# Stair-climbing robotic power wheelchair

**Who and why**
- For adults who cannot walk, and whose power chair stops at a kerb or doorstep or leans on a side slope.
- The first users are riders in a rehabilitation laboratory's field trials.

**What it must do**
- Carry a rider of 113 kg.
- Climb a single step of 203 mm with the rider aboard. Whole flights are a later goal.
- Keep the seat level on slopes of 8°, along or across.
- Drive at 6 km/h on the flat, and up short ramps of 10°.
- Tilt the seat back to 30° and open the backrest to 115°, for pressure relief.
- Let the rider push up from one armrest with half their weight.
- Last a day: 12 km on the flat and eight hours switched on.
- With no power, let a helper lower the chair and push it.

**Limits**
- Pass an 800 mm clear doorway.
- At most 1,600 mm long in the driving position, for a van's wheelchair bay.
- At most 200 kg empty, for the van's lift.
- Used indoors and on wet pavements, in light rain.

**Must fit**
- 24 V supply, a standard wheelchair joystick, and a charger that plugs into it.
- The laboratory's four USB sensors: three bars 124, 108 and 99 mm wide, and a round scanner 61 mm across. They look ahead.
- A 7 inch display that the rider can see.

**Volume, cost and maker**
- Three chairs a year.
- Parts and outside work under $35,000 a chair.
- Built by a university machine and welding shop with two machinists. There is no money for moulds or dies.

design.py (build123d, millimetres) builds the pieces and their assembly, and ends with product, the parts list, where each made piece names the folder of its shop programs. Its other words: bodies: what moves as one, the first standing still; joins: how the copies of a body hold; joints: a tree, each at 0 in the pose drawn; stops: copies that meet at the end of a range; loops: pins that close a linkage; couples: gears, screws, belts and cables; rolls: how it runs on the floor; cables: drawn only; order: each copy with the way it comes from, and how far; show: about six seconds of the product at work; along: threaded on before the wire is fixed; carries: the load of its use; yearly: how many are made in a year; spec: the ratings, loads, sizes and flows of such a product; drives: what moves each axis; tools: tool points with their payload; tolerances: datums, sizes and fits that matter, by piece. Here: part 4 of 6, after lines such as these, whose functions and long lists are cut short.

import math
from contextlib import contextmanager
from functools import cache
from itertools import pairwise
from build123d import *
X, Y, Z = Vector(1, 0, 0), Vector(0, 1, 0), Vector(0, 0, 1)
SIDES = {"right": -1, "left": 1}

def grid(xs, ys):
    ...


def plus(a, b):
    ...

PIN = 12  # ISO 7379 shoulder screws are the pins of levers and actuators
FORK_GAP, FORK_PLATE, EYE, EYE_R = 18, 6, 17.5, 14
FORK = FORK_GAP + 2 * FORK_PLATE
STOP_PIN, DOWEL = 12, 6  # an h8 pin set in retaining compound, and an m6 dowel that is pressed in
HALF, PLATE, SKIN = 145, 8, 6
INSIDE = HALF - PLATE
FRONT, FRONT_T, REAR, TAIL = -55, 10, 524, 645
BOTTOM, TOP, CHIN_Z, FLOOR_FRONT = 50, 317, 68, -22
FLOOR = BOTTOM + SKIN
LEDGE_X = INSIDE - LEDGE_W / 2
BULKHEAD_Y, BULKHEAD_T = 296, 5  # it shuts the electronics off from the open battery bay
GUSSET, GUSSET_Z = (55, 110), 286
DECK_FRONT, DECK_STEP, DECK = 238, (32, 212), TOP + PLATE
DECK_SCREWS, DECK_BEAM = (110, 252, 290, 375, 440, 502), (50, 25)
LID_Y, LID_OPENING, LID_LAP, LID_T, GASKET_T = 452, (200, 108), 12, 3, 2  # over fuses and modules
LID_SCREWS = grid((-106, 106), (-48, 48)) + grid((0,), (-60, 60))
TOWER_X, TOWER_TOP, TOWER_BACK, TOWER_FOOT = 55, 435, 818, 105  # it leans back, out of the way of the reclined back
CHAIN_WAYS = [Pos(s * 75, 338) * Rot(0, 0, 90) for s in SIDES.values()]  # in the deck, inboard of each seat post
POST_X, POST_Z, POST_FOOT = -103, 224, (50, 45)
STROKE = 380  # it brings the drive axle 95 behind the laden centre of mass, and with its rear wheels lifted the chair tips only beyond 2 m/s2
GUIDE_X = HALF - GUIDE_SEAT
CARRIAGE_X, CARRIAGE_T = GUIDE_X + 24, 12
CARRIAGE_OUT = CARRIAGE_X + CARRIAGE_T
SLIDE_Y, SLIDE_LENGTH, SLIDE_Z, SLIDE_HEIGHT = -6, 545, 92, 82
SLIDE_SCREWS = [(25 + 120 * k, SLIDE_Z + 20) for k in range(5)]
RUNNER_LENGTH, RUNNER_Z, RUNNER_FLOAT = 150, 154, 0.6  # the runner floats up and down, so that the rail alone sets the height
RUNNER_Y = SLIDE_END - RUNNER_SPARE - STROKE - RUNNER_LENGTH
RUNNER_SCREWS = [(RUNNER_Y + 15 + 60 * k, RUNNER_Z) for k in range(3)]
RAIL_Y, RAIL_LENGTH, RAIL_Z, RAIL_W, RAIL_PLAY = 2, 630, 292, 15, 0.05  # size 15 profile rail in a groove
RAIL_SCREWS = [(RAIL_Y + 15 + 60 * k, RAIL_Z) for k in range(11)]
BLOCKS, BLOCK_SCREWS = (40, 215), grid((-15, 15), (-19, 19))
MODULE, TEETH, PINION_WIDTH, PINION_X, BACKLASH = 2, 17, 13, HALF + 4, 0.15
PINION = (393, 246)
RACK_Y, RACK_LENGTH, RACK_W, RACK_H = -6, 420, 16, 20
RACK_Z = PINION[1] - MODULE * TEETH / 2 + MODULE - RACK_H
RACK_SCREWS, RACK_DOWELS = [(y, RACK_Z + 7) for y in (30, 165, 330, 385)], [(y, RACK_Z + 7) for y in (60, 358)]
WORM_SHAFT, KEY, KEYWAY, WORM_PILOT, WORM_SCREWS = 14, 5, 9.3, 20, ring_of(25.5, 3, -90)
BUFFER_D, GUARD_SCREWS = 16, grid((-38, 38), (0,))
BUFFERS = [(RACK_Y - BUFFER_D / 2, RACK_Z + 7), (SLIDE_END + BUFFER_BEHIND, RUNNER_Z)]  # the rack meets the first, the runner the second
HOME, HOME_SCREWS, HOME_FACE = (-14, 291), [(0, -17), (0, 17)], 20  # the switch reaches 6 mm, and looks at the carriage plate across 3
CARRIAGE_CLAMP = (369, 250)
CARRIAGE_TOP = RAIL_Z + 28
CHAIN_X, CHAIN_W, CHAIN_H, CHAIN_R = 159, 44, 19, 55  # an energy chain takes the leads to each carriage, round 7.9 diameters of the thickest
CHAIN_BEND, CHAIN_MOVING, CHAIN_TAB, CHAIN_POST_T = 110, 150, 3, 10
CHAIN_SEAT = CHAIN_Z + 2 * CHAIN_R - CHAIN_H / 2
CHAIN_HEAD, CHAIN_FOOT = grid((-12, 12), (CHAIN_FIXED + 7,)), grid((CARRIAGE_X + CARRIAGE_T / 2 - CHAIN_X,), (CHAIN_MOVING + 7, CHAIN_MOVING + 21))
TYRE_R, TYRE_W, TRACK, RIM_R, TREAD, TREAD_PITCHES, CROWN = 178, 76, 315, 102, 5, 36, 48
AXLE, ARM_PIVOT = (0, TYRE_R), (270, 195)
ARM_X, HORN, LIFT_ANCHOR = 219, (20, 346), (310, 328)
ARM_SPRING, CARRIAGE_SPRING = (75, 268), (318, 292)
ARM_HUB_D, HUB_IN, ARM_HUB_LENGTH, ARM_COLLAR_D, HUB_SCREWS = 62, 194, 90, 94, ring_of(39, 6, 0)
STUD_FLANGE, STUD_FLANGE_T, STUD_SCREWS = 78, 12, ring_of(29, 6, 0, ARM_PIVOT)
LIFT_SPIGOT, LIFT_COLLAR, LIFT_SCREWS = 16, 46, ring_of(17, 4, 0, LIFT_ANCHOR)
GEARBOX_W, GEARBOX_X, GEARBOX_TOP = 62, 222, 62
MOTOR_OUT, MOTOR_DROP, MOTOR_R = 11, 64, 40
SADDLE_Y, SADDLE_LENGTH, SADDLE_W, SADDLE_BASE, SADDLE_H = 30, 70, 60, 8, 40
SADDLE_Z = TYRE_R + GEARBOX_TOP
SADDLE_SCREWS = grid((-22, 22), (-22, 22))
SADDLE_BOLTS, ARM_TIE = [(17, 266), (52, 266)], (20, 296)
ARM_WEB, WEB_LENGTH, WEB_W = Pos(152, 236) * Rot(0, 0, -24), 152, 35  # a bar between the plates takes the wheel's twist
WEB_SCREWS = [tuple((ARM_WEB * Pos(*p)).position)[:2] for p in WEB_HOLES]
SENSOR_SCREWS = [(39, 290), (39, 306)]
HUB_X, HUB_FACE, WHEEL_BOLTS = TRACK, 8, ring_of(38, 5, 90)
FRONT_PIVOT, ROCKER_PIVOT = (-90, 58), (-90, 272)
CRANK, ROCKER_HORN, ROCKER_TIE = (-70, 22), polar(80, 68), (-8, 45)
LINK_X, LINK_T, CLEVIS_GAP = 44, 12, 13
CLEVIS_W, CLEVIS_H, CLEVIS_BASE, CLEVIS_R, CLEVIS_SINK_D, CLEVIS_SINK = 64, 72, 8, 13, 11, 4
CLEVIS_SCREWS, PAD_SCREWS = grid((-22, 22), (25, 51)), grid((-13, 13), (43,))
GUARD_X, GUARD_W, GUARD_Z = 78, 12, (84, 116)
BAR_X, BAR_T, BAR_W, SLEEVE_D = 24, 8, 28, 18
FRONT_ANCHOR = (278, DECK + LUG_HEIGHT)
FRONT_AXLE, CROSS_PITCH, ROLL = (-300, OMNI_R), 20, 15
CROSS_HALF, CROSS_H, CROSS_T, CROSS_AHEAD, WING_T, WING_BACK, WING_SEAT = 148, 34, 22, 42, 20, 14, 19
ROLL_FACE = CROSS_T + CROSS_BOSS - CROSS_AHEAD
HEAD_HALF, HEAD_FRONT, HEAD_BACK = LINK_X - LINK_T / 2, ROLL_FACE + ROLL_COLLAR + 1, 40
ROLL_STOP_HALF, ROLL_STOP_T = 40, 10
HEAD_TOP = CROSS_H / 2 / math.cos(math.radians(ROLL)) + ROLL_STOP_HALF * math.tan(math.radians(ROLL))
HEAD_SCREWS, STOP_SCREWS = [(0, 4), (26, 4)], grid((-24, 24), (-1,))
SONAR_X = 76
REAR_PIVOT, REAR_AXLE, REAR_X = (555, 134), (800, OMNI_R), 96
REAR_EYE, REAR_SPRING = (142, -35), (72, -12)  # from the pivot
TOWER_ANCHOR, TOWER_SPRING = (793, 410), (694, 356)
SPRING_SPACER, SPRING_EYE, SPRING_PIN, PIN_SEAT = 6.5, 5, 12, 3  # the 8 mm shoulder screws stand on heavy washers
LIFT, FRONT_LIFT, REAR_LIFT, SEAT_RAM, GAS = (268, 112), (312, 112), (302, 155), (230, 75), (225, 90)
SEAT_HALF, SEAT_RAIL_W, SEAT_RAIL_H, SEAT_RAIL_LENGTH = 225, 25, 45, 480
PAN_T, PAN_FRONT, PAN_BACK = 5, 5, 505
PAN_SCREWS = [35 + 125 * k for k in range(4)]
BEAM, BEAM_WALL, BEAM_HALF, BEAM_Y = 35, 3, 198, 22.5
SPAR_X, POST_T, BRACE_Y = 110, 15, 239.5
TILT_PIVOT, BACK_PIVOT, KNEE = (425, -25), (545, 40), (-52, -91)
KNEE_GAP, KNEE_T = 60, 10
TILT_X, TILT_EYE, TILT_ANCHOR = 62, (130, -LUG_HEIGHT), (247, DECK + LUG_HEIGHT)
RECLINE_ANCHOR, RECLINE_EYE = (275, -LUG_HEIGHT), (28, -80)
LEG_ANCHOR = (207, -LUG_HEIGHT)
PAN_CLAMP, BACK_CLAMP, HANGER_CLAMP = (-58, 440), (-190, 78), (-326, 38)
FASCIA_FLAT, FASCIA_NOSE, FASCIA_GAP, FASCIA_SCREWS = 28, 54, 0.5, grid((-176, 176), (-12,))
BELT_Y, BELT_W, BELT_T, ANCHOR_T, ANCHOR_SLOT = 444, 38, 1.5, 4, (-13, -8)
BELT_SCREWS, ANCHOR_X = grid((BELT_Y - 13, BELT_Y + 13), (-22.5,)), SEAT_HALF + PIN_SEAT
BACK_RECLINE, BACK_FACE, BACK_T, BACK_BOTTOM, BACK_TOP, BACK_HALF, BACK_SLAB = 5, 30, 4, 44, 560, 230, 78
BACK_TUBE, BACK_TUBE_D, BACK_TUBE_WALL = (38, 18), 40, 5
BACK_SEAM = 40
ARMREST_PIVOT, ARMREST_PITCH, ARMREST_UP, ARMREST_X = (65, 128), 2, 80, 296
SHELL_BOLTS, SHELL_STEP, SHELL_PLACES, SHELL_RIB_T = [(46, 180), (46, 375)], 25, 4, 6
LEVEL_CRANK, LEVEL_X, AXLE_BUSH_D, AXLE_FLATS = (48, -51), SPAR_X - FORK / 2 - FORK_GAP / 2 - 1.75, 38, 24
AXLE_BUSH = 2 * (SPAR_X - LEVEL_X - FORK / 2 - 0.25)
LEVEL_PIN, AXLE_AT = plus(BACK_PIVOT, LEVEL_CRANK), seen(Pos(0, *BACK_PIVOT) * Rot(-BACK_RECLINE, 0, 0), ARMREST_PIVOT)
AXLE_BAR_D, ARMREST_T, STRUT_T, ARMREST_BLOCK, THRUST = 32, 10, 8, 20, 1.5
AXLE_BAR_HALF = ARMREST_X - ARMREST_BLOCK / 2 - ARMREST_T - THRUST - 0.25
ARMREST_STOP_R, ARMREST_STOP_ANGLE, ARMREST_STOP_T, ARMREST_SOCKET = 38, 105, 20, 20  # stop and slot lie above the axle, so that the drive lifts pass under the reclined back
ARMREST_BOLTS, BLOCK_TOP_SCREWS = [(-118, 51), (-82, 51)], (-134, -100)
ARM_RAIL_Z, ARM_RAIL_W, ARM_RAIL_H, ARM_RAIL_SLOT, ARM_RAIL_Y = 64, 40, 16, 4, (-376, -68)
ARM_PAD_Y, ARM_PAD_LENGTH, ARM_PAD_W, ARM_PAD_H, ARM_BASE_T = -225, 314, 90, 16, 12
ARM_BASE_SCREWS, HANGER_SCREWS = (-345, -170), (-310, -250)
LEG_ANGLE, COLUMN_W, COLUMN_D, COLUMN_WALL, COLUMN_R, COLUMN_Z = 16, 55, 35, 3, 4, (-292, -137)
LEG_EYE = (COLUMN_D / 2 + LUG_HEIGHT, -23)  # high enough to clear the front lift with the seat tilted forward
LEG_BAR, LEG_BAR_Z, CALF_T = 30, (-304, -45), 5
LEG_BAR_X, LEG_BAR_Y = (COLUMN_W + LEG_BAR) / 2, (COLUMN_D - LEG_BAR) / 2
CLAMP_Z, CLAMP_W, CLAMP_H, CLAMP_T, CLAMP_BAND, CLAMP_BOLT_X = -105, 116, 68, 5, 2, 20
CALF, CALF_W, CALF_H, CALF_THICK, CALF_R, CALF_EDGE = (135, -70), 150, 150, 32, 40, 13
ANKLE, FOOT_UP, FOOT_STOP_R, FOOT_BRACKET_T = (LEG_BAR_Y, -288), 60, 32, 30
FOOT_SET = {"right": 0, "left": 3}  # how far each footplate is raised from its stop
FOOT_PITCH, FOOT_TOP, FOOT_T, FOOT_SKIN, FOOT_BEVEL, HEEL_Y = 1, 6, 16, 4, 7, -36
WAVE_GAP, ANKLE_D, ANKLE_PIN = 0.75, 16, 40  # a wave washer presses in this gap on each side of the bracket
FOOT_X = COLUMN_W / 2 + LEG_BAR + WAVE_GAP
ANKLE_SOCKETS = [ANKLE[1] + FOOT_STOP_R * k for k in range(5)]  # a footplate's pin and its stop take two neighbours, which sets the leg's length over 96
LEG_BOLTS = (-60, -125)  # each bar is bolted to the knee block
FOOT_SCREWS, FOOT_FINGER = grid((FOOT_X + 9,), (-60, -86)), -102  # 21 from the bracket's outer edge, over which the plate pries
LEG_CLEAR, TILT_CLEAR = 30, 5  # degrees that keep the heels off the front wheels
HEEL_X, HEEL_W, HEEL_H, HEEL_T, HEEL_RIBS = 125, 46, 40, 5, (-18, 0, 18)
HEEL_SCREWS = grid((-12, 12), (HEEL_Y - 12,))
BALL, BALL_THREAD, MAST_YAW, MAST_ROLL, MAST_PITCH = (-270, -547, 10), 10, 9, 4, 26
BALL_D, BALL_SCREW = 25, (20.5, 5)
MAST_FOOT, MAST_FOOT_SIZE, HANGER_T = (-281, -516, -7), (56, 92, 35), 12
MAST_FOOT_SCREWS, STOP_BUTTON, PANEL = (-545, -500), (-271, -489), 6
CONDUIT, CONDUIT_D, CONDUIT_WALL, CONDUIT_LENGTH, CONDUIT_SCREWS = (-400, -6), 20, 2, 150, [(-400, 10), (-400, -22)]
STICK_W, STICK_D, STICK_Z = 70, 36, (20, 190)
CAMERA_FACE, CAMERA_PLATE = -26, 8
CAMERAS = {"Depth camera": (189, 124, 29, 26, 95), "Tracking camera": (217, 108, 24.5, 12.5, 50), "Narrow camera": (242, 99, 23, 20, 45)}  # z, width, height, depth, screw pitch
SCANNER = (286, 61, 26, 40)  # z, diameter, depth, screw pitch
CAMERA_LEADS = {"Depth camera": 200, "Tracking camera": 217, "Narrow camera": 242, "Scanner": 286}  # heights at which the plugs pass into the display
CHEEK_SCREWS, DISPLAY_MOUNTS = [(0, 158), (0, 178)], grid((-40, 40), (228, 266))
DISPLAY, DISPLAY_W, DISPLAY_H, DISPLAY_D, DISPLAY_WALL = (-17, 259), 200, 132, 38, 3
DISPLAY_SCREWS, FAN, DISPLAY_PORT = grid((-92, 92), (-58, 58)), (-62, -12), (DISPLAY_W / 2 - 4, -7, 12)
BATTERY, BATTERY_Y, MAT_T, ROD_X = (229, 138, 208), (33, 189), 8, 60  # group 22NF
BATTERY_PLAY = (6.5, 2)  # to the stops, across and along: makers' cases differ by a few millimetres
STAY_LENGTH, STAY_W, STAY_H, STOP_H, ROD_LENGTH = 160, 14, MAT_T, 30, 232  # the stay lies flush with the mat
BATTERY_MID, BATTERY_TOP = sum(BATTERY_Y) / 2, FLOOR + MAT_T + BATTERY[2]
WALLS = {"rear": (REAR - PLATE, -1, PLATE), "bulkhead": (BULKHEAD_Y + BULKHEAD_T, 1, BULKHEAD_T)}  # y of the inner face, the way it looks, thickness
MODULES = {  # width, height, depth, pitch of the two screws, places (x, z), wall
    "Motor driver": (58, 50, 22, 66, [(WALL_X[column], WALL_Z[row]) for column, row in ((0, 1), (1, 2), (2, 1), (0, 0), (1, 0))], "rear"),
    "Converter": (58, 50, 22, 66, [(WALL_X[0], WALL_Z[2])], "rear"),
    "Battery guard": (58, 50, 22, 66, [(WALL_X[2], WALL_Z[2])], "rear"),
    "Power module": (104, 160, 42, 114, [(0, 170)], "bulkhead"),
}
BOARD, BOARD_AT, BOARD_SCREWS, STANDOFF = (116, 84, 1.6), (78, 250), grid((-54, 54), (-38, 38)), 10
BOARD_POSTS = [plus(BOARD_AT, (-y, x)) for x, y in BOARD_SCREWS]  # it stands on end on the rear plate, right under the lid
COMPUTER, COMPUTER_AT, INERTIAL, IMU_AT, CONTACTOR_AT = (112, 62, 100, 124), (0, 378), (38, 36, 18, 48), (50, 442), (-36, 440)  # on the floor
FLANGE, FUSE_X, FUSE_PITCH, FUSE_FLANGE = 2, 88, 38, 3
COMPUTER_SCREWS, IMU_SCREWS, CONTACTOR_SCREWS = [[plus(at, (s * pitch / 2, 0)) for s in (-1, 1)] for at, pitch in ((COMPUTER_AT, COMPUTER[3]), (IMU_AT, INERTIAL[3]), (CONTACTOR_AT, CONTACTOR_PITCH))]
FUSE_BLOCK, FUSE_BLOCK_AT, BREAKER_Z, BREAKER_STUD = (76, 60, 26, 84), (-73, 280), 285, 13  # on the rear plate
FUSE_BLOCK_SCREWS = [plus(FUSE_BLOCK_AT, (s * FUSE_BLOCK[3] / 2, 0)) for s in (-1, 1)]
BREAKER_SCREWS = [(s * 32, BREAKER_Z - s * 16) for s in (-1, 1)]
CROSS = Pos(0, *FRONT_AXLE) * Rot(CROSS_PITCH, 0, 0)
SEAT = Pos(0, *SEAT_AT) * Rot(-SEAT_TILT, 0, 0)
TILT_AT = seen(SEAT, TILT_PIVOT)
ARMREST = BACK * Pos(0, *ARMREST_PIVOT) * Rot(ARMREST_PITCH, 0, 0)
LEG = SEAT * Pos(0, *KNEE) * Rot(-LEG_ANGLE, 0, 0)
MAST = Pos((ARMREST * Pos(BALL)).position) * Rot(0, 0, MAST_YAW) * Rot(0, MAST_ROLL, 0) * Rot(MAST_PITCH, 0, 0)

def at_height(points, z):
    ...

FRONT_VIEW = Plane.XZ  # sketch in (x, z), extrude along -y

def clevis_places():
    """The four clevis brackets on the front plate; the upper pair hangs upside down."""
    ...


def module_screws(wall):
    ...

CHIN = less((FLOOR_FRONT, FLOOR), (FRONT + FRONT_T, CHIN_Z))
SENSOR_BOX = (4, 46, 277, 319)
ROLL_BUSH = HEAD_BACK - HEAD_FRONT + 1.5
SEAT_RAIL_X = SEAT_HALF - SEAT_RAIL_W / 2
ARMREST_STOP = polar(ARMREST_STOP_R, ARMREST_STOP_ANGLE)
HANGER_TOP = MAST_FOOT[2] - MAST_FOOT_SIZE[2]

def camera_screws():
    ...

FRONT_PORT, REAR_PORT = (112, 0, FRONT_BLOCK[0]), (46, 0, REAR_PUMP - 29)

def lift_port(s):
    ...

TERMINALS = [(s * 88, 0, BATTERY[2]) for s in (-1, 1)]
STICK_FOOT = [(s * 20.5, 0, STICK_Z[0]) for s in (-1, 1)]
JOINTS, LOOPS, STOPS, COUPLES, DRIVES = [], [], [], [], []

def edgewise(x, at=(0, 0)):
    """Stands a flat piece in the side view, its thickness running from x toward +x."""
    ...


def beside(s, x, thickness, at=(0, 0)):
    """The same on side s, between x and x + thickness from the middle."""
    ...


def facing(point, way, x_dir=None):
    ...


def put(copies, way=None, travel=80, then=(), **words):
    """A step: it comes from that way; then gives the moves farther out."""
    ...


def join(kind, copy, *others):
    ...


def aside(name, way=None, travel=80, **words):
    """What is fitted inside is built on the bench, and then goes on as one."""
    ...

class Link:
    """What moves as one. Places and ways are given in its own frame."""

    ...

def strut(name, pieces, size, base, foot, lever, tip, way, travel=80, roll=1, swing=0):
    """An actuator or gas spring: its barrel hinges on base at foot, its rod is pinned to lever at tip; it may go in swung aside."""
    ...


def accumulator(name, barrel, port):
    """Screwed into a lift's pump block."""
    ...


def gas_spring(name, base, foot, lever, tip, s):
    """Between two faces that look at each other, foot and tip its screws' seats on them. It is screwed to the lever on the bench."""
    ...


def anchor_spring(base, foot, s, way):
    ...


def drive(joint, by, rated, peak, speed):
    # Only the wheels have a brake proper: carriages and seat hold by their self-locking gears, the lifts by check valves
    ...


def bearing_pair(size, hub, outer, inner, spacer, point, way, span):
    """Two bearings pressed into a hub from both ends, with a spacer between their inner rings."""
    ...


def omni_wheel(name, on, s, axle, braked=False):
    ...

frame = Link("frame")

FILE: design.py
def weld_frame():
    floor = frame.fit("Floor plate", Pos(0, 0, BOTTOM))
    sides = [join("weld", frame.fit("Side plate" if s > 0 else "Side plate right", beside(s, INSIDE, PLATE), X * s), floor) for s in (-1, 1)]
    front = join("weld", frame.fit("Front plate", Pos(0, FRONT + FRONT_T, 0) * FRONT_VIEW.location, -Y), *sides)
    rear = join("weld", frame.fit("Rear plate", Pos(0, REAR, 0) * FRONT_VIEW.location, Y), floor, *sides)
    chin = Vector(0, *CHIN).normalized()
    join("weld", frame.fit("Chin plate", facing((0, FRONT + FRONT_T, CHIN_Z), chin.cross(X), -X), chin.cross(X)), *sides)
    join("weld", frame.fit("Battery stay", Pos(0, BATTERY_MID, FLOOR), Z, 280), floor)
    aside_x, behind = (BATTERY[0] + STAY_W) / 2 + BATTERY_PLAY[0], BATTERY_Y[1] + (BATTERY[1] + STAY_W) / 2 + BATTERY_PLAY[1]
    for x, y, turned in ((-aside_x, BATTERY_MID, 90), (aside_x, BATTERY_MID, 90), (0, behind, 0)):
        join("weld", frame.fit("Battery stop", Pos(x, y, FLOOR) * Rot(0, 0, turned), Z, 280), floor)
    join("weld", frame.fit("Bulkhead", Pos(0, BULKHEAD_Y + BULKHEAD_T, 0) * FRONT_VIEW.location, Z, 280), floor, *sides)
    for s, side in zip((-1, 1), sides):
        join("weld", frame.fit("Ledge", Pos(s * LEDGE_X, 0, TOP), Z), side)
        join("weld", frame.fit("Tail gusset", facing((s * INSIDE, REAR, GUSSET_Z + s * SKIN / 2), Z * -s, X * -s), Y), side, rear)
    towers = [join("weld", frame.fit("Tower plate", beside(s, TOWER_X, PLATE), Y), rear) for s in (-1, 1)]
    join("weld", frame.fit("Tower back", Pos(0, TOWER_BACK, 0) * FRONT_VIEW.location, Y), *towers)
    join("weld", frame.fit("Tower cap", Pos(0, TOWER_BACK, TOWER_TOP - SKIN), Z), *towers)
    foot = join("weld", frame.fit("Post foot", Pos(POST_X, FRONT, POST_Z) * FRONT_VIEW.location, -Y), front)
    join("weld", frame.fit("Cable post", edgewise(POST_X - LINK_T / 2, (FRONT - PLATE, POST_Z)), -Y), foot)


def fit_carriage(side, s):
    carriage, pinion, out = Link(side + " carriage"), Link(side + " pinion"), X * s
    on_side = lambda x, points: [(s * x, *p) for p in points]
    flat = lambda x, at: facing((s * x, *at), out, Y)
    frame.fit("Slide" if s < 0 else "Slide left", facing((s * GUIDE_X, SLIDE_Y, SLIDE_Z), Y * -s, out), out)
    frame.screws("Button", 6, 14, out, *on_side(GUIDE_X + 8, SLIDE_SCREWS))
    frame.fit("Profile rail", flat(GUIDE_X, (RAIL_Y + RAIL_LENGTH / 2, RAIL_Z)), out)
    frame.screws("Cap", 4, 16, out, *on_side(GUIDE_X + 9.7, RAIL_SCREWS))
    runner = carriage.fit("Runner", flat(GUIDE_X, (RUNNER_Y, RUNNER_Z)), -Y, 280)
    for y in BLOCKS[::-1]:
        carriage.fit("Rail block", flat(GUIDE_X, (y, RAIL_Z)), -Y, y + 40)
    key = Rot(0, 0, -90 * s)
    motor = [frame.add("Worm gearmotor", facing((s * INSIDE, *PINION), out, Y * s)), pinion.add("Worm shaft", flat(INSIDE, PINION) * key)]
    put(motor, -out, 45, [Z * 260])
    frame.screws("Button", 6, 16, out, *on_side(HALF, [plus(PINION, p) for p in WORM_SCREWS]))
    gear = pinion.fit("Pinion", flat(PINION_X, PINION) * key, out, 20)
    pinion.retain("M6 large", out, (s * (PINION_X + PINION_WIDTH), *PINION), "Button")
    frame.fit("Pinion guard", facing((s * HALF, *PINION), out, Y * s), out, 30)
    frame.screws("Button", 4, 10, out, *on_side(HALF + 3, [plus(PINION, p) for p in GUARD_SCREWS]))
    seats = [frame.washer("M6 heavy", out, point) for point in on_side(HALF, BUFFERS)]
    buffers = [frame.fit("Carriage buffer", facing(seats[0], out), out), frame.fit("Runner buffer", facing(seats[1], out, Y), Y, 30)]
    for seat in seats:
        frame.pin(8, SPRING_PIN, out, seat + out * SPRING_PIN, nut=False)
    housing = frame.fit("Switch housing", flat(HALF, HOME), out)
    frame.screws("Cap", 4, 16, out, *on_side(HALF + 9, [plus(HOME, p) for p in HOME_SCREWS]))
    join("glue", frame.fit("Home switch", flat(HALF, HOME), out, 30), housing)
    with aside(side + " carriage", out, 40):
        plate = carriage.fit("Carriage plate" if s > 0 else "Carriage plate right", beside(s, CARRIAGE_X, CARRIAGE_T))
        carriage.fit("Arm stud", flat(CARRIAGE_OUT, ARM_PIVOT), out, 20)
        carriage.screws("Countersunk", 8, 20, -out, *on_side(CARRIAGE_X, STUD_SCREWS))
        carriage.fit("Lift stud", flat(CARRIAGE_OUT, LIFT_ANCHOR), out, 20)
        carriage.screws("Countersunk", 6, 20, -out, *on_side(CARRIAGE_X, LIFT_SCREWS))
        rack = carriage.fit("Rack", beside(s, CARRIAGE_X - RACK_W, RACK_W, (RACK_Y, RACK_Z)), -out)
        carriage.screws("Button", 6, 25, out, *on_side(CARRIAGE_OUT, RACK_SCREWS))
        # The rack is set parallel to the blocks' holes and screwed tight; then each dowel hole is reamed through plate and rack together, and the two stay a pair
        for dowel in carriage.fasten(f"Dowel {DOWEL}x24", out, 26, on_side(CARRIAGE_OUT - 24, RACK_DOWELS)):
            join("press", dowel, plate, rack)
        carriage.cable_clamp("Drive", flat(CARRIAGE_OUT, CARRIAGE_CLAMP), CARRIAGE_T)
    carriage.screws("Button", 5, 20, out, *on_side(CARRIAGE_OUT, [plus((y, RAIL_Z), p) for y in BLOCKS for p in BLOCK_SCREWS]))
    carriage.screws("Button", 6, 25, out, *on_side(CARRIAGE_OUT, RUNNER_SCREWS))
    JOINTS.append({"name": carriage.name, "type": "slide", "on": "frame", "moves": carriage.name, "at": [s * CARRIAGE_X, BLOCKS[0], RAIL_Z], "axis": list(Y), "range": [0, STROKE]})
    STOPS.extend({"joint": carriage.name, "at": at, "between": pair} for at, *pair in zip((0, STROKE), (rack, runner), buffers))
    pinion.hinge(pinion.name, frame, (s * PINION_X, *PINION))
    COUPLES.append({"follows": pinion.name, "drive": carriage.name, "ratio": 360 / (math.pi * MODULE * TEETH), "between": [gear, rack]})
    # 6 N m at 45 rpm on the pinion; the laden frame asks 300 N a side on 15 degrees. The worm holds the 620 N of a wheel's full torque, and its clutch slips when a kerb strikes with more than 2 kN
    drive(carriage.name, motor, 350, 1000, 80)
    return carriage

def fit_drive_arm(side, s, carriage):
    arm, wheel, out = Link(side + " drive arm"), Link(side + " wheel"), X * s
    on_side = lambda x, points: [(s * x, *p) for p in points]
    inner, outer = ARM_X - FORK / 2, ARM_X + FORK / 2
    with aside(side + " drive arm", out, 100):
        hub = arm.fit("Arm hub", facing((s * ARM_X, *ARM_PIVOT), out, Y))
        bearing_pair("6205", hub, arm, carriage, "Bearing spacer", (s * HUB_IN, *ARM_PIVOT), out, ARM_HUB_LENGTH)
        for x, way in ((inner, -out), (outer - FORK_PLATE, out)):
            arm.fit("Drive arm plate", beside(s, x, FORK_PLATE, ARM_PIVOT), way, 70)
            arm.screws("Button", 6, 14, way, *on_side(inner if x == inner else outer, [plus(ARM_PIVOT, p) for p in HUB_SCREWS]))
        arm.fit("Arm web", beside(s, ARM_X - FORK_GAP / 2, FORK_GAP) * ARM_WEB, Z, 120)
        for x, way in ((inner, -out), (outer, out)):
            arm.screws("Button", 6, 14, way, *on_side(x, WEB_SCREWS))
        with aside(side + " gearmotor", -Z):
            unit = [arm.add("Gearbox" if s > 0 else "Gearbox right", Pos(s * GEARBOX_X, *AXLE)), wheel.add("Drive hub", facing((s * HUB_X, *AXLE), out, Y * s)),
                    arm.add("Drive motor", facing((s * (GEARBOX_X + MOTOR_OUT), 54, TYRE_R - MOTOR_DROP), Y, Z * s))]
            put(unit)
            arm.fit("Saddle", Pos(s * ARM_X, SADDLE_Y, SADDLE_Z), Z)
            arm.screws("Cap", 8, 20, Z, *[(s * ARM_X + x, SADDLE_Y + y, SADDLE_Z + SADDLE_BASE) for x, y in SADDLE_SCREWS])
        arm.fit("Arm spacer", beside(s, ARM_X - FORK_GAP / 2, FORK_GAP, ARM_TIE), -Y)
        arm.screws("Cap", 8, 40, out, *on_side(outer, [*SADDLE_BOLTS, ARM_TIE]))
        arm.nuts(8, -out, *on_side(inner, [*SADDLE_BOLTS, ARM_TIE]))
        bracket = arm.fit("Sensor bracket" if s < 0 else "Sensor bracket left", edgewise(s * inner, ARM_TIE), -out, 30)
        arm.screws("Button", 4, 8, -out, *on_side(inner - 3, SENSOR_SCREWS))
        join("glue", arm.fit("Angle sensor", facing((s * (inner - 3), SENSOR_BOX[0] + 10, SENSOR_BOX[3] - 6.5), -out, Y), -Y, 30), bracket)
        gas_spring(side + " drive spring", carriage, (s * CARRIAGE_OUT, *CARRIAGE_SPRING), arm, (s * inner, *ARM_SPRING), s)
    carriage.retain("M10 large", out, (s * (HUB_IN + ARM_HUB_LENGTH), *ARM_PIVOT))
    anchor_spring(carriage, (s * CARRIAGE_OUT, *CARRIAGE_SPRING), s, Y)
    lift = strut(side + " drive lift", ("Lift barrel" if s > 0 else "Lift barrel right", "Lift rod"), LIFT, carriage, (s * ARM_X, *LIFT_ANCHOR), arm, (s * ARM_X, *HORN), out, 60, s, -10)
    carriage.retain("M6 large", out, (s * (ARM_X + FORK_GAP / 2), *LIFT_ANCHOR))
    arm.pin(PIN, FORK, out, (s * outer, *HORN))
    accumulator(side + " drive lift", lift[0], lift_port(s))
    place = facing((s * HUB_X, *AXLE), out, Y * s)
    tyre = wheel.add("Tyre", place)
    put([tyre, rim := wheel.add("Rim", place)], out, 70)
    wheel.screws("Cap", 8, 20, out, *[(place * Pos(x, y, HUB_FACE)).position for x, y in WHEEL_BOLTS])
    join("press", wheel.fit("Wheel star", place, out, 40), rim)
    arm.hinge(arm.name, carriage, (s * ARM_X, *ARM_PIVOT), X, [-8.5, 43])
    wheel.hinge(wheel.name, arm, (s * TRACK, *AXLE))
    drive(arm.name, lift, 470, 690, 10)  # 5 kN on a lever of 94 (lowered) to 138 mm; half the laden weight asks 265 and 390
    drive(wheel.name, unit[:2], 27, 110, 645)  # 350 W through 32:1 at 85 %; the 66 that a slope of 15 degrees asks is short duty
    return [wheel.name, tyre]


def fit_front_arm():
    arm, bars, rocker = Link("front arm"), Link("push bars"), Link("rocker")
    head, cross = arm.within(CROSS), Link("crossbar", CROSS)
    for k, place in enumerate(clevis_places()):
        clevis = frame.within(place)
        clevis.fit("Clevis bracket", way=Z)
        clevis.screws("Cap", 6, 12, Z, *at_height(CLEVIS_SCREWS, CLEVIS_BASE - CLEVIS_SINK))
        if k < 2:
            clevis.fit("Link pad", Pos(0, 0, CLEVIS_BASE), Z)
            clevis.screws("Button", 4, 10, Z, *at_height(PAD_SCREWS, CLEVIS_BASE + 3))
    face = LINK_X + LINK_T / 2
    with aside("front arm", -Y):
        block_copy = head.fit("Head block")
        join("press", head.fit("Roll bush", facing((0, HEAD_FRONT - 0.75, 0), Y), Y), block_copy)
        for s in (-1, 1):
            with aside(f"front link {s + 2}", X * s):
                link = arm.fit("Front link", beside(s, HEAD_HALF, LINK_T, FRONT_PIVOT))
                join("press", arm.fit("Link bush", beside(s, HEAD_HALF - 0.25, LINK_T + 0.5, FRONT_PIVOT), X * s), link)
            head.screws("Cap", 8, 25, X * s, *[(s * face, *p) for p in HEAD_SCREWS])
        with aside("crossbar", cross.way(-Y)):
            bar = cross.fit("Crossbar")
            for s in (-1, 1):
                join("press", cross.fit("Front axle", facing((s * CROSS_HALF, 0, 0), X * s), X * s, 30), bar)
            cross.fit("Roll shaft", facing((0, ROLL_FACE, 0), Y), Y, 20)
            cross.screws("Countersunk", 10, 30, -Y, (0, -CROSS_AHEAD, 0))
        cross.retain("M10 large", Y, (0, HEAD_FRONT + ROLL_BUSH - 0.5, 0))
        stop = head.fit("Roll stop", Pos(0, 0, HEAD_TOP), Z)
        head.screws("Button", 8, 25, Z, *at_height(STOP_SCREWS, HEAD_TOP + ROLL_STOP_T))
        join("glue", head.fit("Sensor node", Pos(0, 18, HEAD_TOP + ROLL_STOP_T), Z), stop)  # on insulating foam tape
        for s in (-1, 1):
            top = Vector(s * SONAR_X, -CROSS_AHEAD, CROSS_H / 2)
            bracket = cross.fit("Sonar bracket", Pos(top), Z)
            join("glue", cross.fit("Sonar", Pos(top - Y * 11.7), -Z), bracket)
            join("tie", cross.fit("Cable tie", Pos(s * SONAR_X, 0, 0), in_place="tied"), bracket, bar)
    with aside("rocker", -Y):
        rocker.fit("Rocker tie", edgewise(0, plus(ROCKER_PIVOT, ROCKER_TIE)))
        for s in (-1, 1):
            plate = rocker.fit("Rocker", beside(s, HEAD_HALF, LINK_T, ROCKER_PIVOT), X * s)
            join("press", rocker.fit("Link bush", beside(s, HEAD_HALF - 0.25, LINK_T + 0.5, ROCKER_PIVOT), X * s), plate)
            rocker.screws("Cap", 8, 25, X * s, (s * face, *plus(ROCKER_PIVOT, ROCKER_TIE)))
    for s in (-1, 1):
        frame.pin(PIN, FORK, X * s, (s * (LINK_X + FORK / 2), *FRONT_PIVOT))
    seats = [Vector(GUARD_X + GUARD_W / 2, FRONT, z) for z in GUARD_Z]
    with aside("lead guard", -Y, 40):
        guard = frame.fit("Lead guard", edgewise(GUARD_X))
        for copy in frame.fasten("Insert", Y, 10, seats):
            join("press", copy, guard)
    frame.screws("Button", 4, 16, Y, *[seat + Y * FRONT_T for seat in seats])
    for s in (-1, 1):
        frame.pin(PIN, FORK, X, (s * LINK_X + FORK / 2, *ROCKER_PIVOT), then=[Vector(0, -100, -50)])
    low, high = plus(FRONT_PIVOT, CRANK), plus(ROCKER_PIVOT, CRANK)
    with aside("push bars", -Y, 60):
        first = bars.fit("Push bar", beside(-1, BAR_X, BAR_T, low))
        sleeves = [bars.add("Bar sleeve", edgewise(0, at)) for at in (low, high)]
        put(sleeves, X)
        for copy in (first, bars.fit("Push bar", beside(1, BAR_X, BAR_T, low), X)):
            join("press", copy, *sleeves)
    arm.pin(PIN, 100, -X, (-face, *low))
    rocker.pin(PIN, 100, -X, (-face, *high))
    arm.hinge("front arm", frame, (0, *FRONT_PIVOT), X, [-14, 56], after={"leg rest": LEG_CLEAR})
    bars.hinge("push bars", arm, (0, *low))
    rocker.hinge("rocker", frame, (0, *ROCKER_PIVOT))
    LOOPS.append({"between": ["push bars", "rocker"], "at": [0, *high], "axis": list(X)})
    cross.hinge("crossbar roll", arm, (0, 0, 0), Y, [-ROLL, ROLL], holds_by="load")  # the ground rolls it
    STOPS.extend({"joint": "crossbar roll", "at": at, "between": [bar, stop]} for at in (-ROLL, ROLL))
    return rocker, [omni_wheel(side + " front omni", Link("crossbar"), s, FRONT_AXLE) for side, s in SIDES.items()]


def fit_rear_arm(side, s):
    arm, out, tip, wall = Link(side + " rear arm"), X * s, plus(REAR_PIVOT, REAR_EYE), TOWER_X + PLATE
    frame.fit("Tower spacer", facing((s * wall, *TOWER_ANCHOR), out), out, 50)
    lift = strut(side + " rear lift", ("Rear barrel", "Rear rod"), REAR_LIFT, frame, (s * REAR_X, *TOWER_ANCHOR), arm, (s * REAR_X, *tip), out, 30, s)
    frame.retain("M8 large", out, (s * (REAR_X + FORK_GAP / 2), *TOWER_ANCHOR))
    with aside(side + " rear arm", -Z, 140):
        plate = arm.fit("Rear arm", beside(s, REAR_X - EYE / 2, EYE, REAR_PIVOT))
        join("press", arm.fit("Rear sleeve", facing((s * REAR_X, *REAR_PIVOT), out), out), plate)
        join("press", arm.fit("Pivot bush", beside(s, REAR_X - EYE / 2, EYE, tip), out), plate)
        arm.fit("Rear axle", facing((s * (REAR_X + EYE / 2), *REAR_AXLE), out), out, 30)
        arm.retain("M8 large", -out, (s * (REAR_X - EYE / 2), *REAR_AXLE))
        gas_spring(side + " rear spring", frame, (s * wall, *TOWER_SPRING), arm, (s * (REAR_X - EYE / 2), *plus(REAR_PIVOT, REAR_SPRING)), s)
    frame.pin(PIN, HALF - TOWER_X, out, (s * HALF, *REAR_PIVOT))
    anchor_spring(frame, (s * wall, *TOWER_SPRING), s, Z)
    arm.pin(PIN, FORK, out, (s * (REAR_X + FORK / 2), *tip))
    accumulator(side + " rear lift", lift[0], REAR_PORT)
    arm.hinge(arm.name, frame, (s * REAR_X, *REAR_PIVOT), -X, [-9, 57])
    drive(arm.name, lift, 350, 510, 10)  # 3.5 kN on a lever of 101 to 146 mm; with the drive wheels up it holds 180
    return omni_wheel(side + " rear omni", arm, s, REAR_AXLE, braked=True)


def on_wall(wall, at):
    """With the sockets along its upper edge."""
    y, way, _ = WALLS[wall]
    return facing((at[0], y, at[1]), Y * way, X * way)


def fit_electrics():
    """All is screwed in from above, and wired while the deck is off. Later the lid opens on a well 150 deep from front to back, and each unit unplugs and unscrews by itself."""
    frame.grommet("Tower", Pos(0, REAR - PLATE / 2, 0) * FRONT_VIEW.location, "Rear plate-1", Y)
    frame.grommet("Bulkhead", Pos(0, BULKHEAD_Y + BULKHEAD_T / 2, 0) * FRONT_VIEW.location, "Bulkhead-1", Y)
    frame.fit("Breaker", facing((0, REAR, BREAKER_Z), Y, -X), Y, 40)
    frame.screws("Button", 5, 12, Y, *[(x, REAR + 5, z) for x, z in BREAKER_SCREWS])
    for wall, (y, way, t) in WALLS.items():
        put([frame.add(name, on_wall(wall, at)) for name, (*_, places, on) in MODULES.items() if on == wall for at in places], Y * way, 30)
        frame.screws("Button", 4, 8 if t > 6 else 6, Y * way, *[(x, y + way * FLANGE, z) for x, z in module_screws(wall)])
    y = REAR - PLATE
    frame.fit("Fuse block", on_wall("rear", FUSE_BLOCK_AT), -Y, 20)
    frame.screws("Button", 4, 8, -Y, *[(x, y - FLANGE, z) for x, z in FUSE_BLOCK_SCREWS])
    frame.fasten("Standoff", -Y, 12, [(x, y, z) for x, z in BOARD_POSTS])
    frame.fit("Interface board", facing((BOARD_AT[0], y - STANDOFF, BOARD_AT[1]), -Y, Z), -Y, 30)
    frame.screws("Button", 3, 8, -Y, *[(x, y - STANDOFF - BOARD[2], z) for x, z in BOARD_POSTS])
    frame.fit("Contactor", Pos(*CONTACTOR_AT, FLOOR), Z, 270)
    frame.screws("Cap", 5, 10, Z, *at_height(CONTACTOR_SCREWS, FLOOR + 4))
    frame.fit("Inertial unit", Pos(*IMU_AT, FLOOR) * Rot(0, 0, 180), Z, 270)
    frame.screws("Button", 4, 8, Z, *at_height(IMU_SCREWS, FLOOR + FLANGE))


def fit_floor():
    """The computer stands between the carriage motors, and goes in after them."""
    join("glue", frame.fit("Battery mat", Pos(0, BATTERY_MID, FLOOR), Z, 280), "Floor plate-1")
    frame.fit("Computer", Pos(*COMPUTER_AT, FLOOR) * Rot(0, 0, 180), Z, 270)
    frame.screws("Cap", 5, 8, Z, *at_height(COMPUTER_SCREWS, FLOOR + FLANGE))


def fit_batteries():
    """To change them, the seat is tilted right back, where its self-locking actuator stays pinned and holds it, and the left carriage is run back with its wheel and chain; the charger drives both if the batteries are flat.
    Only the front lift comes out. Each battery is lifted 270 by its strap and goes out over the left side plate; the rear one is first slid forward from under the deck."""
    rear = frame.fit("Battery", Pos(0, BATTERY_Y[1], FLOOR + MAT_T), -Y, BATTERY_Y[1] - BATTERY_Y[0], [Z * 270])
    front = frame.fit("Battery", Pos(0, BATTERY_Y[0], FLOOR + MAT_T), Z, 270)
    frame.fasten("Battery rod", Z, 240, [(s * ROD_X, BATTERY_MID, FLOOR + ROD_LENGTH) for s in (-1, 1)])
    frame.fit("Battery clamp", Pos(0, BATTERY_MID, BATTERY_TOP), Z)
    frame.nuts(6, Z, *[(s * ROD_X, BATTERY_MID, BATTERY_TOP + SKIN) for s in (-1, 1)])
    frame.fit("Battery fuse", Pos(FUSE_X, BATTERY_MID, BATTERY_TOP + SKIN), Z)
    frame.screws("Button", 4, 8, Z, *[(FUSE_X + s * FUSE_PITCH / 2, BATTERY_MID + 15, BATTERY_TOP + SKIN + FUSE_FLANGE) for s in (-1, 1)])
    for battery, y in zip((front, rear), BATTERY_Y):
        join("rests", battery, "Battery mat-1")
        for x, *_ in TERMINALS:
            join("press", frame.fit("Terminal boot", Pos(x, y, BATTERY_TOP) * Rot(0, 0, 180 * (x > 0 and y > BATTERY_MID)), Z, 20), battery)


SEAT_PIECES = ("Seat barrel", "Seat rod")


def hinge_bush(link, s, at, host):
    """The left one places the hinge sideways, the right one floats."""
    piece, length = ("Pivot bush", EYE) if s > 0 else ("Floating bush", POST_T)
    join("press", link.fit(piece, beside(s, SPAR_X - length / 2, length, at), X * s), host)


def fit_deck(rocker, seat):
    horn = plus(ROCKER_PIVOT, ROCKER_HORN)
    with aside("deck", Z):
        deck = frame.fit("Deck", Pos(0, 0, TOP))
        for s in (-1, 1):
            join("weld", frame.fit("Chain post", facing((0, CHAIN_HEAD[0][1] + s * CHAIN_POST_T / 2, 0), Y * -s, X * s), Z), deck)
        posts = [join("weld", frame.fit("Seat post", beside(s, SPAR_X - POST_T / 2, POST_T, TILT_AT), Z), deck) for s in (-1, 1)]
        join("weld", frame.fit("Deck beam", Pos(0, DECK_FRONT + DECK_BEAM[0] / 2 + 6, TOP - DECK_BEAM[1] / 2), -Z), deck)
        frame.lugs(0, FRONT_ANCHOR, deck)
        frame.lugs(TILT_X, TILT_ANCHOR, deck)
        for s, post in zip((-1, 1), posts):
            hinge_bush(frame, s, TILT_AT, post)
        for kind, place in (("Deck", Location()), *[("Chain", way) for way in CHAIN_WAYS]):
            frame.grommet(kind, Pos(0, 0, TOP + PLATE / 2) * place, deck, Z)
    frame.screws("Cap", 6, 20, Z, *at_height(grid((-LEDGE_X, LEDGE_X), DECK_SCREWS), DECK))  # the deck is bedded in sealant
    frame.fit("Lid gasket", Pos(0, LID_Y, DECK), Z)
    frame.fit("Lid", Pos(0, LID_Y, DECK + GASKET_T), Z)
    frame.screws("Button", 4, 12, Z, *[(x, LID_Y + y, DECK + GASKET_T + LID_T) for x, y in LID_SCREWS])
    for side, s in SIDES.items():
        carriage, place = Link(side + " carriage"), Pos(s * CHAIN_X, 0, 0)
        put([frame.add("Chain bend", place), carriage.add("Chain run" + " right" * (s < 0), place)], Z)
        frame.screws("Button", 4, 12, Z, *[(s * (CHAIN_X + x), y, CHAIN_SEAT + CHAIN_TAB) for x, y in CHAIN_HEAD])
        carriage.screws("Button", 4, 16, Z, *[(s * (CHAIN_X + x), y, CARRIAGE_TOP + 2 * CHAIN_TAB) for x, y in CHAIN_FOOT], then=[Z * 45, X * s * 200])
    fit_batteries()
    tilt = strut("tilt", SEAT_PIECES, SEAT_RAM, frame, (TILT_X, *TILT_ANCHOR), seat, (TILT_X, *TILT_EYE), Z)
    frame.pin(PIN, FORK, X, (TILT_X + FORK / 2, *TILT_ANCHOR), then=[Z * 60])
    lift = strut("front lift", ("Front barrel", "Front rod"), FRONT_LIFT, frame, (0, *FRONT_ANCHOR), rocker, (0, *horn), Z, roll=-1)
    frame.pin(PIN, FORK, -X, (-FORK / 2, *FRONT_ANCHOR))
    accumulator("front lift", lift[0], FRONT_PORT)
    put([rocker.add("Horn spacer", beside(s, FORK_GAP / 2, HEAD_HALF - FORK_GAP / 2, horn)) for s in (-1, 1)], Z)
    rocker.pin(PIN, 100, X, (LINK_X + LINK_T / 2, *horn))
    drive("front arm", lift, 310, 400, 15)  # 5 kN on a lever of 62 to 80 mm; with the drive wheels up it holds 280
    drive("seat tilt", tilt, 475, 490, 3)  # 4 kN on a lever of 119 to 123 mm


def fit_seat(seat, leg, back):
    with aside("seat", Z, 150):
        pan = seat.fit("Seat pan")
        beam, brace = [join("weld", seat.fit(piece, Pos(0, y, -BEAM / 2), -Z), pan) for piece, y in (("Seat beam", BEAM_Y), ("Seat brace", BRACE_Y))]
        for s in (-1, 1):
            join("weld", seat.fit("Brace cheek", beside(s, FORK_GAP / 2, FORK_PLATE), -Z), pan, brace)
            join("weld", seat.fit("Knee plate", beside(s, KNEE_GAP / 2, KNEE_T), -Z), pan, beam)
        for s in (-1, 1):
            join("weld", seat.fit("Tilt rib", Pos(TILT_X, 0, 0) * beside(s, FORK_GAP / 2, FORK_PLATE), -Z), pan, beam, brace)
        for x, tubes in ((SPAR_X - FORK / 2, [beam, brace]), (SPAR_X + FORK_GAP / 2, [beam])):
            for s in (-1, 1):
                join("weld", seat.fit("Seat spar", beside(s, x, FORK_PLATE), -Z), pan, *tubes)
        seat.cable_clamp("Mast", facing((*PAN_CLAMP, 0), -Z, X), PAN_T)
        rams = []
        for name, anchor, lever, tip in (("leg", LEG_ANCHOR, leg, LEG_EYE), ("recline", RECLINE_ANCHOR, back, RECLINE_EYE)):
            rams.append(strut(name, SEAT_PIECES, SEAT_RAM, seat, (0, *anchor), lever, (0, *tip), -Z))
            seat.pin(PIN, FORK, -X, (-FORK / 2, *anchor), then=[-Z * 100])
    for s in (-1, 1):
        seat.pin(PIN, FORK, X * s, (s * (SPAR_X + FORK / 2), *TILT_PIVOT), then=[-Z * 10, Y * 120, Z * 200])
    seat.pin(PIN, FORK, X, (TILT_X + FORK / 2, *TILT_EYE), nut=False)
    seat.nuts(10, -X, (TILT_X - FORK / 2, *TILT_EYE), then=[-X * 3, Vector(0, -200, -50)])
    # Tilt and recline are free together. The front wheels lie under the heels, so the drivers are interlocked by the potentiometers and the stroke sensor, with the crossbar taken at its full roll:
    # the seat tilts forward and the front wheels rise only with the leg rest up by LEG_CLEAR, which leaves 47 mm at least, and the leg rest tucks in only with the seat back by TILT_CLEAR, which leaves 56
    seat.hinge("seat tilt", frame, (0, *TILT_PIVOT), -X, [-5, 25], after={"leg rest": LEG_CLEAR})  # 5 to 35 degrees to the frame; the rear arms bring it to level and beyond
    drive("leg rest", rams[0], 170, 215, 6)  # 4 kN on a lever of 43 to 54 mm; at rest it holds 510, and the rider's weight on a footplate asks 390
    drive("back recline", rams[1], 315, 335, 5)  # 4 kN on a lever of 79 to 85 mm


def trim_seat(seat):
    for s in (-1, 1):
        rail = seat.fit("Seat rail" if s > 0 else "Seat rail right", Pos(s * SEAT_RAIL_X, 0, -SEAT_RAIL_H / 2), X * s)
        seat.screws("Countersunk", 5, 16, Z, *[(s * SEAT_RAIL_X, y, PAN_T) for y in PAN_SCREWS])
        join("glue", seat.fit("Rail cap", facing((s * SEAT_RAIL_X, -25, -SEAT_RAIL_H / 2), Y, X), -Y), rail)
        seats = [seat.washer("M6 heavy", X * s, (s * SEAT_HALF, *p)) for p in BELT_SCREWS]
        seat.fit("Belt anchor", beside(s, ANCHOR_X, ANCHOR_T), X * s)
        seat.screws("Button", 6, 25, X * s, *[point + X * s * ANCHOR_T for point in seats])
    with aside("fascia", seat.way(Z / 2 - Y), 60):
        fascia = seat.fit("Fascia", Pos(0, PAN_FRONT - FASCIA_GAP, 0))
        for x, z in FASCIA_SCREWS:
            place = facing((x, PAN_FRONT, z), Y, -X)
            spacer = join("glue", seat.fit("Fascia block", place, Y, 40), fascia)
            join("press", seat.fit("Insert", place, Y, 10), spacer)
    seat.screws("Cap", 4, 40, Y, *[(x, BEAM_Y + BEAM / 2, z) for x, z in FASCIA_SCREWS], then=[-Z * 60])


def upholster(link, piece, place, board, way, *pads):
    foam = join("glue", link.fit(piece + " foam", place, way), board)
    for name in pads:
        join("glue", link.fit(name, place, way), foam)
    return join("glue", link.fit(piece + " cover", place, way, 120), foam)


def fit_back(back, seat):
    upright, axle, level = FRONT_VIEW.location, Link("armrest axle", ARMREST), Link("armrest axle", SEAT)
    flats = Rot(0, 0, ARMREST_STOP_ANGLE)
    with aside("back frame", back.way(Y + Z), 120):
        pipe = back.fit("Back tube", edgewise(0, BACK_TUBE))
        for s in (-1, 1):
            join("weld", back.fit("Recline crank", beside(s, FORK_GAP / 2, FORK_PLATE), X * s, 110), pipe)
        arms = [join("weld", back.fit("Back arm", beside(-1, SPAR_X - POST_T / 2, POST_T), -X), pipe)]
        with aside("armrest axle", X, 190):
            bar = axle.fit("Armrest axle", edgewise(0) * flats)
            for s in (-1, 1):
                for x in (LEVEL_X - FORK / 2, LEVEL_X + FORK_GAP / 2):
                    join("weld", level.fit("Level crank", beside(s, x, FORK_PLATE, AXLE_AT), X * s, 220), bar)
        arms.append(join("weld", back.fit("Back arm", beside(1, SPAR_X - POST_T / 2, POST_T), X, 190), pipe))
        pins = []
        for s, arm in zip((-1, 1), arms):
            hinge_bush(back, s, (0, 0), arm)
            join("glue", back.fit("Axle bush", beside(s, SPAR_X - AXLE_BUSH / 2, AXLE_BUSH, ARMREST_PIVOT), X * s, 190), arm)
            stop = join("glue", axle.fit("Armrest stop", beside(s, AXLE_BAR_HALF - ARMREST_STOP_T, ARMREST_STOP_T) * flats, X * s), bar)
            pins.append(join("glue", axle.fit("Stop pin 12x30", facing((s * (AXLE_BAR_HALF - ARMREST_STOP_T + 1), *ARMREST_STOP), X * s), X * s), stop))
    for s in (-1, 1):
        seat.pin(PIN, FORK, X * s, (s * (SPAR_X + FORK / 2), *BACK_PIVOT))
    back.pin(PIN, FORK, X, (FORK / 2, *RECLINE_EYE), then=[-Z * 60])
    back.hinge("back recline", seat, (0, 0, 0), -X, [-5, 35])
    axle.hinge("armrest axle", back, (0, 0, 0))
    for side, s in SIDES.items():
        link, top = Link(side + " level link", SEAT), plus(AXLE_AT, LEVEL_CRANK)
        with aside(link.name, seat.way(Y - Z)):
            plate = link.fit("Level link", beside(s, LEVEL_X - PLATE / 2, PLATE, LEVEL_PIN))
            for at in (LEVEL_PIN, top):
                join("press", link.fit("Pivot bush", beside(s, LEVEL_X - EYE / 2, EYE, at), X * s), plate)
        seat.fit("Thrust washer", beside(s, SPAR_X - FORK / 2 - THRUST, THRUST, LEVEL_PIN), Y - Z)
        seat.pin(PIN, 50, X * s, (s * (SPAR_X + FORK / 2), *LEVEL_PIN), then=[(Y + Z) * 250])
        level.pin(PIN, FORK, X * s, (s * (LEVEL_X + FORK / 2), *top), then=[(Y + Z) * 150])
        link.hinge(link.name, seat, (s * LEVEL_X, *LEVEL_PIN))
        LOOPS.append({"between": [link.name, axle.name], "at": list(seat.point((s * LEVEL_X, *top))), "axis": list(X)})
    face = SPAR_X + POST_T / 2
    with aside("back shell", back.way(-Y), 120):
        plate = back.fit("Back plate", Pos(0, BACK_FACE + BACK_T, 0) * upright)
        for s in (-1, 1):
            join("weld", back.fit("Back bracket", beside(s, face, SHELL_RIB_T), Y), plate)
        back.cable_clamp("Mast", facing((BACK_CLAMP[0], BACK_FACE + BACK_T, BACK_CLAMP[1]), Y, Z), BACK_T)
        cover = upholster(back, "Back", Pos(0, BACK_FACE, 0) * upright, plate, -Y, "Bolster foam", "Bolster foam right")
        join("sew", back.fit("Back welt", Pos(0, BACK_FACE - BACK_SEAM, 0) * upright, -Y), cover)
    for s in (-1, 1):
        back.screws("Button", 8, 30, X * s, *[(s * (face + SHELL_RIB_T), *p) for p in SHELL_BOLTS])
        back.nuts(8, X * -s, *[(s * (face - POST_T), *p) for p in SHELL_BOLTS], then=[Y * 150])
    return axle, pins

def fit_leg_rest(leg, seat):
    front = -COLUMN_D / 2
    with aside("leg rest", -Y, 120):
        head = leg.fit("Knee block")
        join("press", leg.fit("Knee sleeve", edgewise(0.25 - KNEE_GAP / 2), X), head)
        column = join("glue", leg.fit("Leg column", way=-Z), head)
        join("glue", leg.fit("Column cap", Pos(0, 0, COLUMN_Z[0]), -Z), column)
        leg.fit("Leg clamp", Pos(0, front, CLAMP_Z) * FRONT_VIEW.location, -Y)
        leg.screws("Cap", 6, 20, -Y, *[(s * CLAMP_BOLT_X, front - CLAMP_T - CLAMP_BAND, CLAMP_Z) for s in (-1, 1)])
        for side, s in SIDES.items():
            out, hand = X * s, " right" * (s < 0)
            plate = leg.fit("Calf plate", facing((0, front + CALF_T * (s > 0), 0), Y * -s, out), out)
            bar = leg.fit("Leg bar", Pos(s * LEG_BAR_X, LEG_BAR_Y, 0) * Rot(0, 0, 180 * (s < 0)), out)
            leg.screws("Countersunk", 8, 50, out, *[(s * (COLUMN_W / 2 + LEG_BAR), LEG_BAR_Y, z) for z in LEG_BOLTS])
            leg.screws("Cap", 6, 30, -Y, (s * LEG_BAR_X, front - CLAMP_T, CLAMP_Z))
            place = Pos(s * CALF[0], front, CALF[1]) * FRONT_VIEW.location
            cover = upholster(leg, "Calf", place, plate, -Y)
            join("sew", leg.fit("Calf welt", place * Pos(0, 0, CALF_THICK), -Y), cover)
            foot = Link(side + " footplate", LEG * Pos(0, *ANKLE) * Rot(-FOOT_PITCH - FOOT_SET[side], 0, 0))
            washer = leg.fit("Wave washer", facing((s * (FOOT_X - 0.5), *ANKLE), out), out)
            with aside(side + " footplate", leg.way(out), 30):
                bracket = foot.fit("Foot bracket" + hand, edgewise(s * FOOT_X))
                foot.fit("Footplate" + hand, way=-Y)
                foot.screws("Countersunk", 8, 30, Z, *[(s * x, y, FOOT_TOP) for x, y in FOOT_SCREWS])  # 12 kN each; the rider's weight on the outer toe asks 3 at most
                foot.fit("Heel guard", Pos(s * HEEL_X, 0, 0), Z, 30)
                foot.screws("Countersunk", 5, 16, Z, *[(s * HEEL_X + x, y, FOOT_TOP + HEEL_T) for x, y in HEEL_SCREWS])
            leg.fit("Wave washer", facing((s * (FOOT_X + FOOT_BRACKET_T), *ANKLE), out), out)
            _, pin = [leg.pin(ANKLE_D, ANKLE_PIN, out, (s * (FOOT_X + FOOT_BRACKET_T + WAVE_GAP), ANKLE[0], z), nut=False) for z in ANKLE_SOCKETS[:2]]
            reach = [-FOOT_SET[side], FOOT_UP - FOOT_SET[side]]
            foot.hinge(foot.name, leg, (s * FOOT_X, 0, 0), -X, reach, holds_by=[washer, bracket])  # 2 N m of friction; folded up it asks 0.1, in use it lies on its stop
            STOPS.extend({"joint": foot.name, "at": at, "between": [bracket, pin]} for at in reach)
    seat.pin(PIN, KNEE_GAP + 2 * KNEE_T, -X, (-KNEE_GAP / 2 - KNEE_T, *KNEE))
    leg.pin(PIN, FORK, X, (FORK / 2, *LEG_EYE))
    leg.hinge("leg rest", seat, (0, 0, 0), -X, [-8, 55], after={"seat tilt": TILT_CLEAR})


def fit_mast(rest):
    mast, x = Link(rest.name, MAST), -ARMREST_X
    rest.fit("Mast foot", Pos(MAST_FOOT), Z)
    rest.screws("Cap", 6, 35, -Z, *[(x, y, HANGER_TOP - 22) for y in MAST_FOOT_SCREWS])
    rest.fit("Stop button", Pos(*STOP_BUTTON, MAST_FOOT[2]), Z, 45)
    rest.fit("Button nut", facing((*STOP_BUTTON, MAST_FOOT[2] - PANEL), -Z), -Z, 45)
    with aside("conduit", -X):
        clamp = rest.fit("Conduit clamp", facing((x - HANGER_T / 2, *CONDUIT), Y, -X))
        start = Vector(x - HANGER_T / 2 - 17, CONDUIT[0] - 8, CONDUIT[1])
        pipe = join("glue", rest.fit("Conduit", facing(start, Y), Y), clamp)
        for end, way in ((start, -Y), (start + Y * CONDUIT_LENGTH, Y)):
            join("glue", rest.fit("Conduit grommet", facing(end, way), way, 12), pipe)
    rest.screws("Button", 4, 40, -X, *[(x - HANGER_T / 2 - 30, *p) for p in CONDUIT_SCREWS])
    with aside("mast", rest.way(Z)):
        with aside("camera head"):
            bracket = mast.fit("Camera bracket")
            back = CAMERA_FACE + CAMERA_PLATE
            for copy in mast.fasten("Insert", Y, 10, [(x, back, z) for x, z in DISPLAY_MOUNTS]):
                join("press", copy, bracket)
            for name, (z, *_) in {**CAMERAS, "Scanner": SCANNER}.items():
                place = Pos(0, CAMERA_FACE, z) * FRONT_VIEW.location
                put([mast.add(name, place), mast.add(name.removesuffix(" camera") + " glass", place)], mast.way(-Y))
            mast.screws("Cap", 3, 8, Y, *[(x, back - 3.5, z) for x, z in camera_screws()])
            middle = Vector(DISPLAY[0], back, DISPLAY[1])
            mast.fit("Display housing", Pos(middle), Y)
            mast.screws("Button", 4, 8, Y, *[(x, back + DISPLAY_WALL, z) for x, z in DISPLAY_MOUNTS])
            for name, z in CAMERA_LEADS.items():
                join("press", mast.fit("USB plug", facing((0, CAMERA_FACE, z), Y, X), Y, 30), name + "-1")
            mast.fit("Display", Pos(middle + Y * DISPLAY_D), Y)
            join("press", mast.fit("USB plug", facing(middle + Y * DISPLAY_D + Vector(DISPLAY_PORT), X, Z), X, 30), "Display-1")
            mast.screws("Cap", 3, 12, -Y, *[middle + Vector(x, DISPLAY_D - 8, z) for x, z in DISPLAY_SCREWS])
        mast.fit("Joystick", way=Y)
        for s in (-1, 1):
            mast.screws("Button", 4, 12, X * s, *[(s * (STICK_W / 2 + 5), *p) for p in CHEEK_SCREWS])
        put([rest.add("Ball stud", Pos(BALL)), mast.add("Ball socket")], mast.way(-Z))
        mast.screws("Cap", 4, 12, -Z, *[Vector(p) - Z * 5 for p in STICK_FOOT])
    mast.screws("Cap", 6, 20, X, (10, *BALL_SCREW))


def fit_armrest(side, s, axle, stop_pin):
    rest, out, x = Link(side + " armrest", ARMREST), X * s, s * ARMREST_X
    outer = ARMREST_X + ARMREST_BLOCK / 2
    axle.fit("Thrust washer", facing((s * AXLE_BAR_HALF, 0, 0), out), out)
    with aside(side + " armrest", out):
        rest.fit("Armrest block", Pos(x, 0, ARM_RAIL_Z))
        arm = rest.fit("Armrest arm", beside(s, outer - ARMREST_BLOCK - ARMREST_T, ARMREST_T), -out)
        rest.fit("Armrest strut", beside(s, outer, STRUT_T), out)
        rest.screws("Button", 8, 40, out, *[rest.washer("M8", out, (s * (outer + STRUT_T), *p)) for p in ARMREST_BOLTS])
        rest.fit("Armrest rail", Pos(x, 0, ARM_RAIL_Z), Z)
        top = ARM_RAIL_Z + ARM_RAIL_H
        rest.screws("Countersunk", 6, 30, Z, *[(x, y, top) for y in BLOCK_TOP_SCREWS])
        if s < 0:
            rest.fit("Mast hanger", edgewise(x - HANGER_T / 2), -Z)
            rest.screws("Countersunk", 6, 30, Z, *[(x, y, top) for y in HANGER_SCREWS])
            rest.cable_clamp("Mast", facing((x + HANGER_T / 2, *HANGER_CLAMP), X, Z), HANGER_T)
        base = rest.fit("Armrest base", Pos(x, ARM_PAD_Y, top), Z)
        rest.screws("Countersunk", 5, 20, Z, *[(x, y, top + ARM_BASE_T) for y in ARM_BASE_SCREWS])
        upholster(rest, "Arm", Pos(x, ARM_PAD_Y, top + ARM_BASE_T), base, Z)
    axle.pin(PIN, 40 + ARMREST_SOCKET, out, (s * (AXLE_BAR_HALF + 40), 0, 0), nut=False)
    rest.hinge(rest.name, axle, (x, 0, 0), -X, [0, ARMREST_UP], holds_by="hand")  # raised, it leans past centre on its stop
    STOPS.extend({"joint": rest.name, "at": at, "between": [arm, stop_pin]} for at in (0, ARMREST_UP))
    return rest
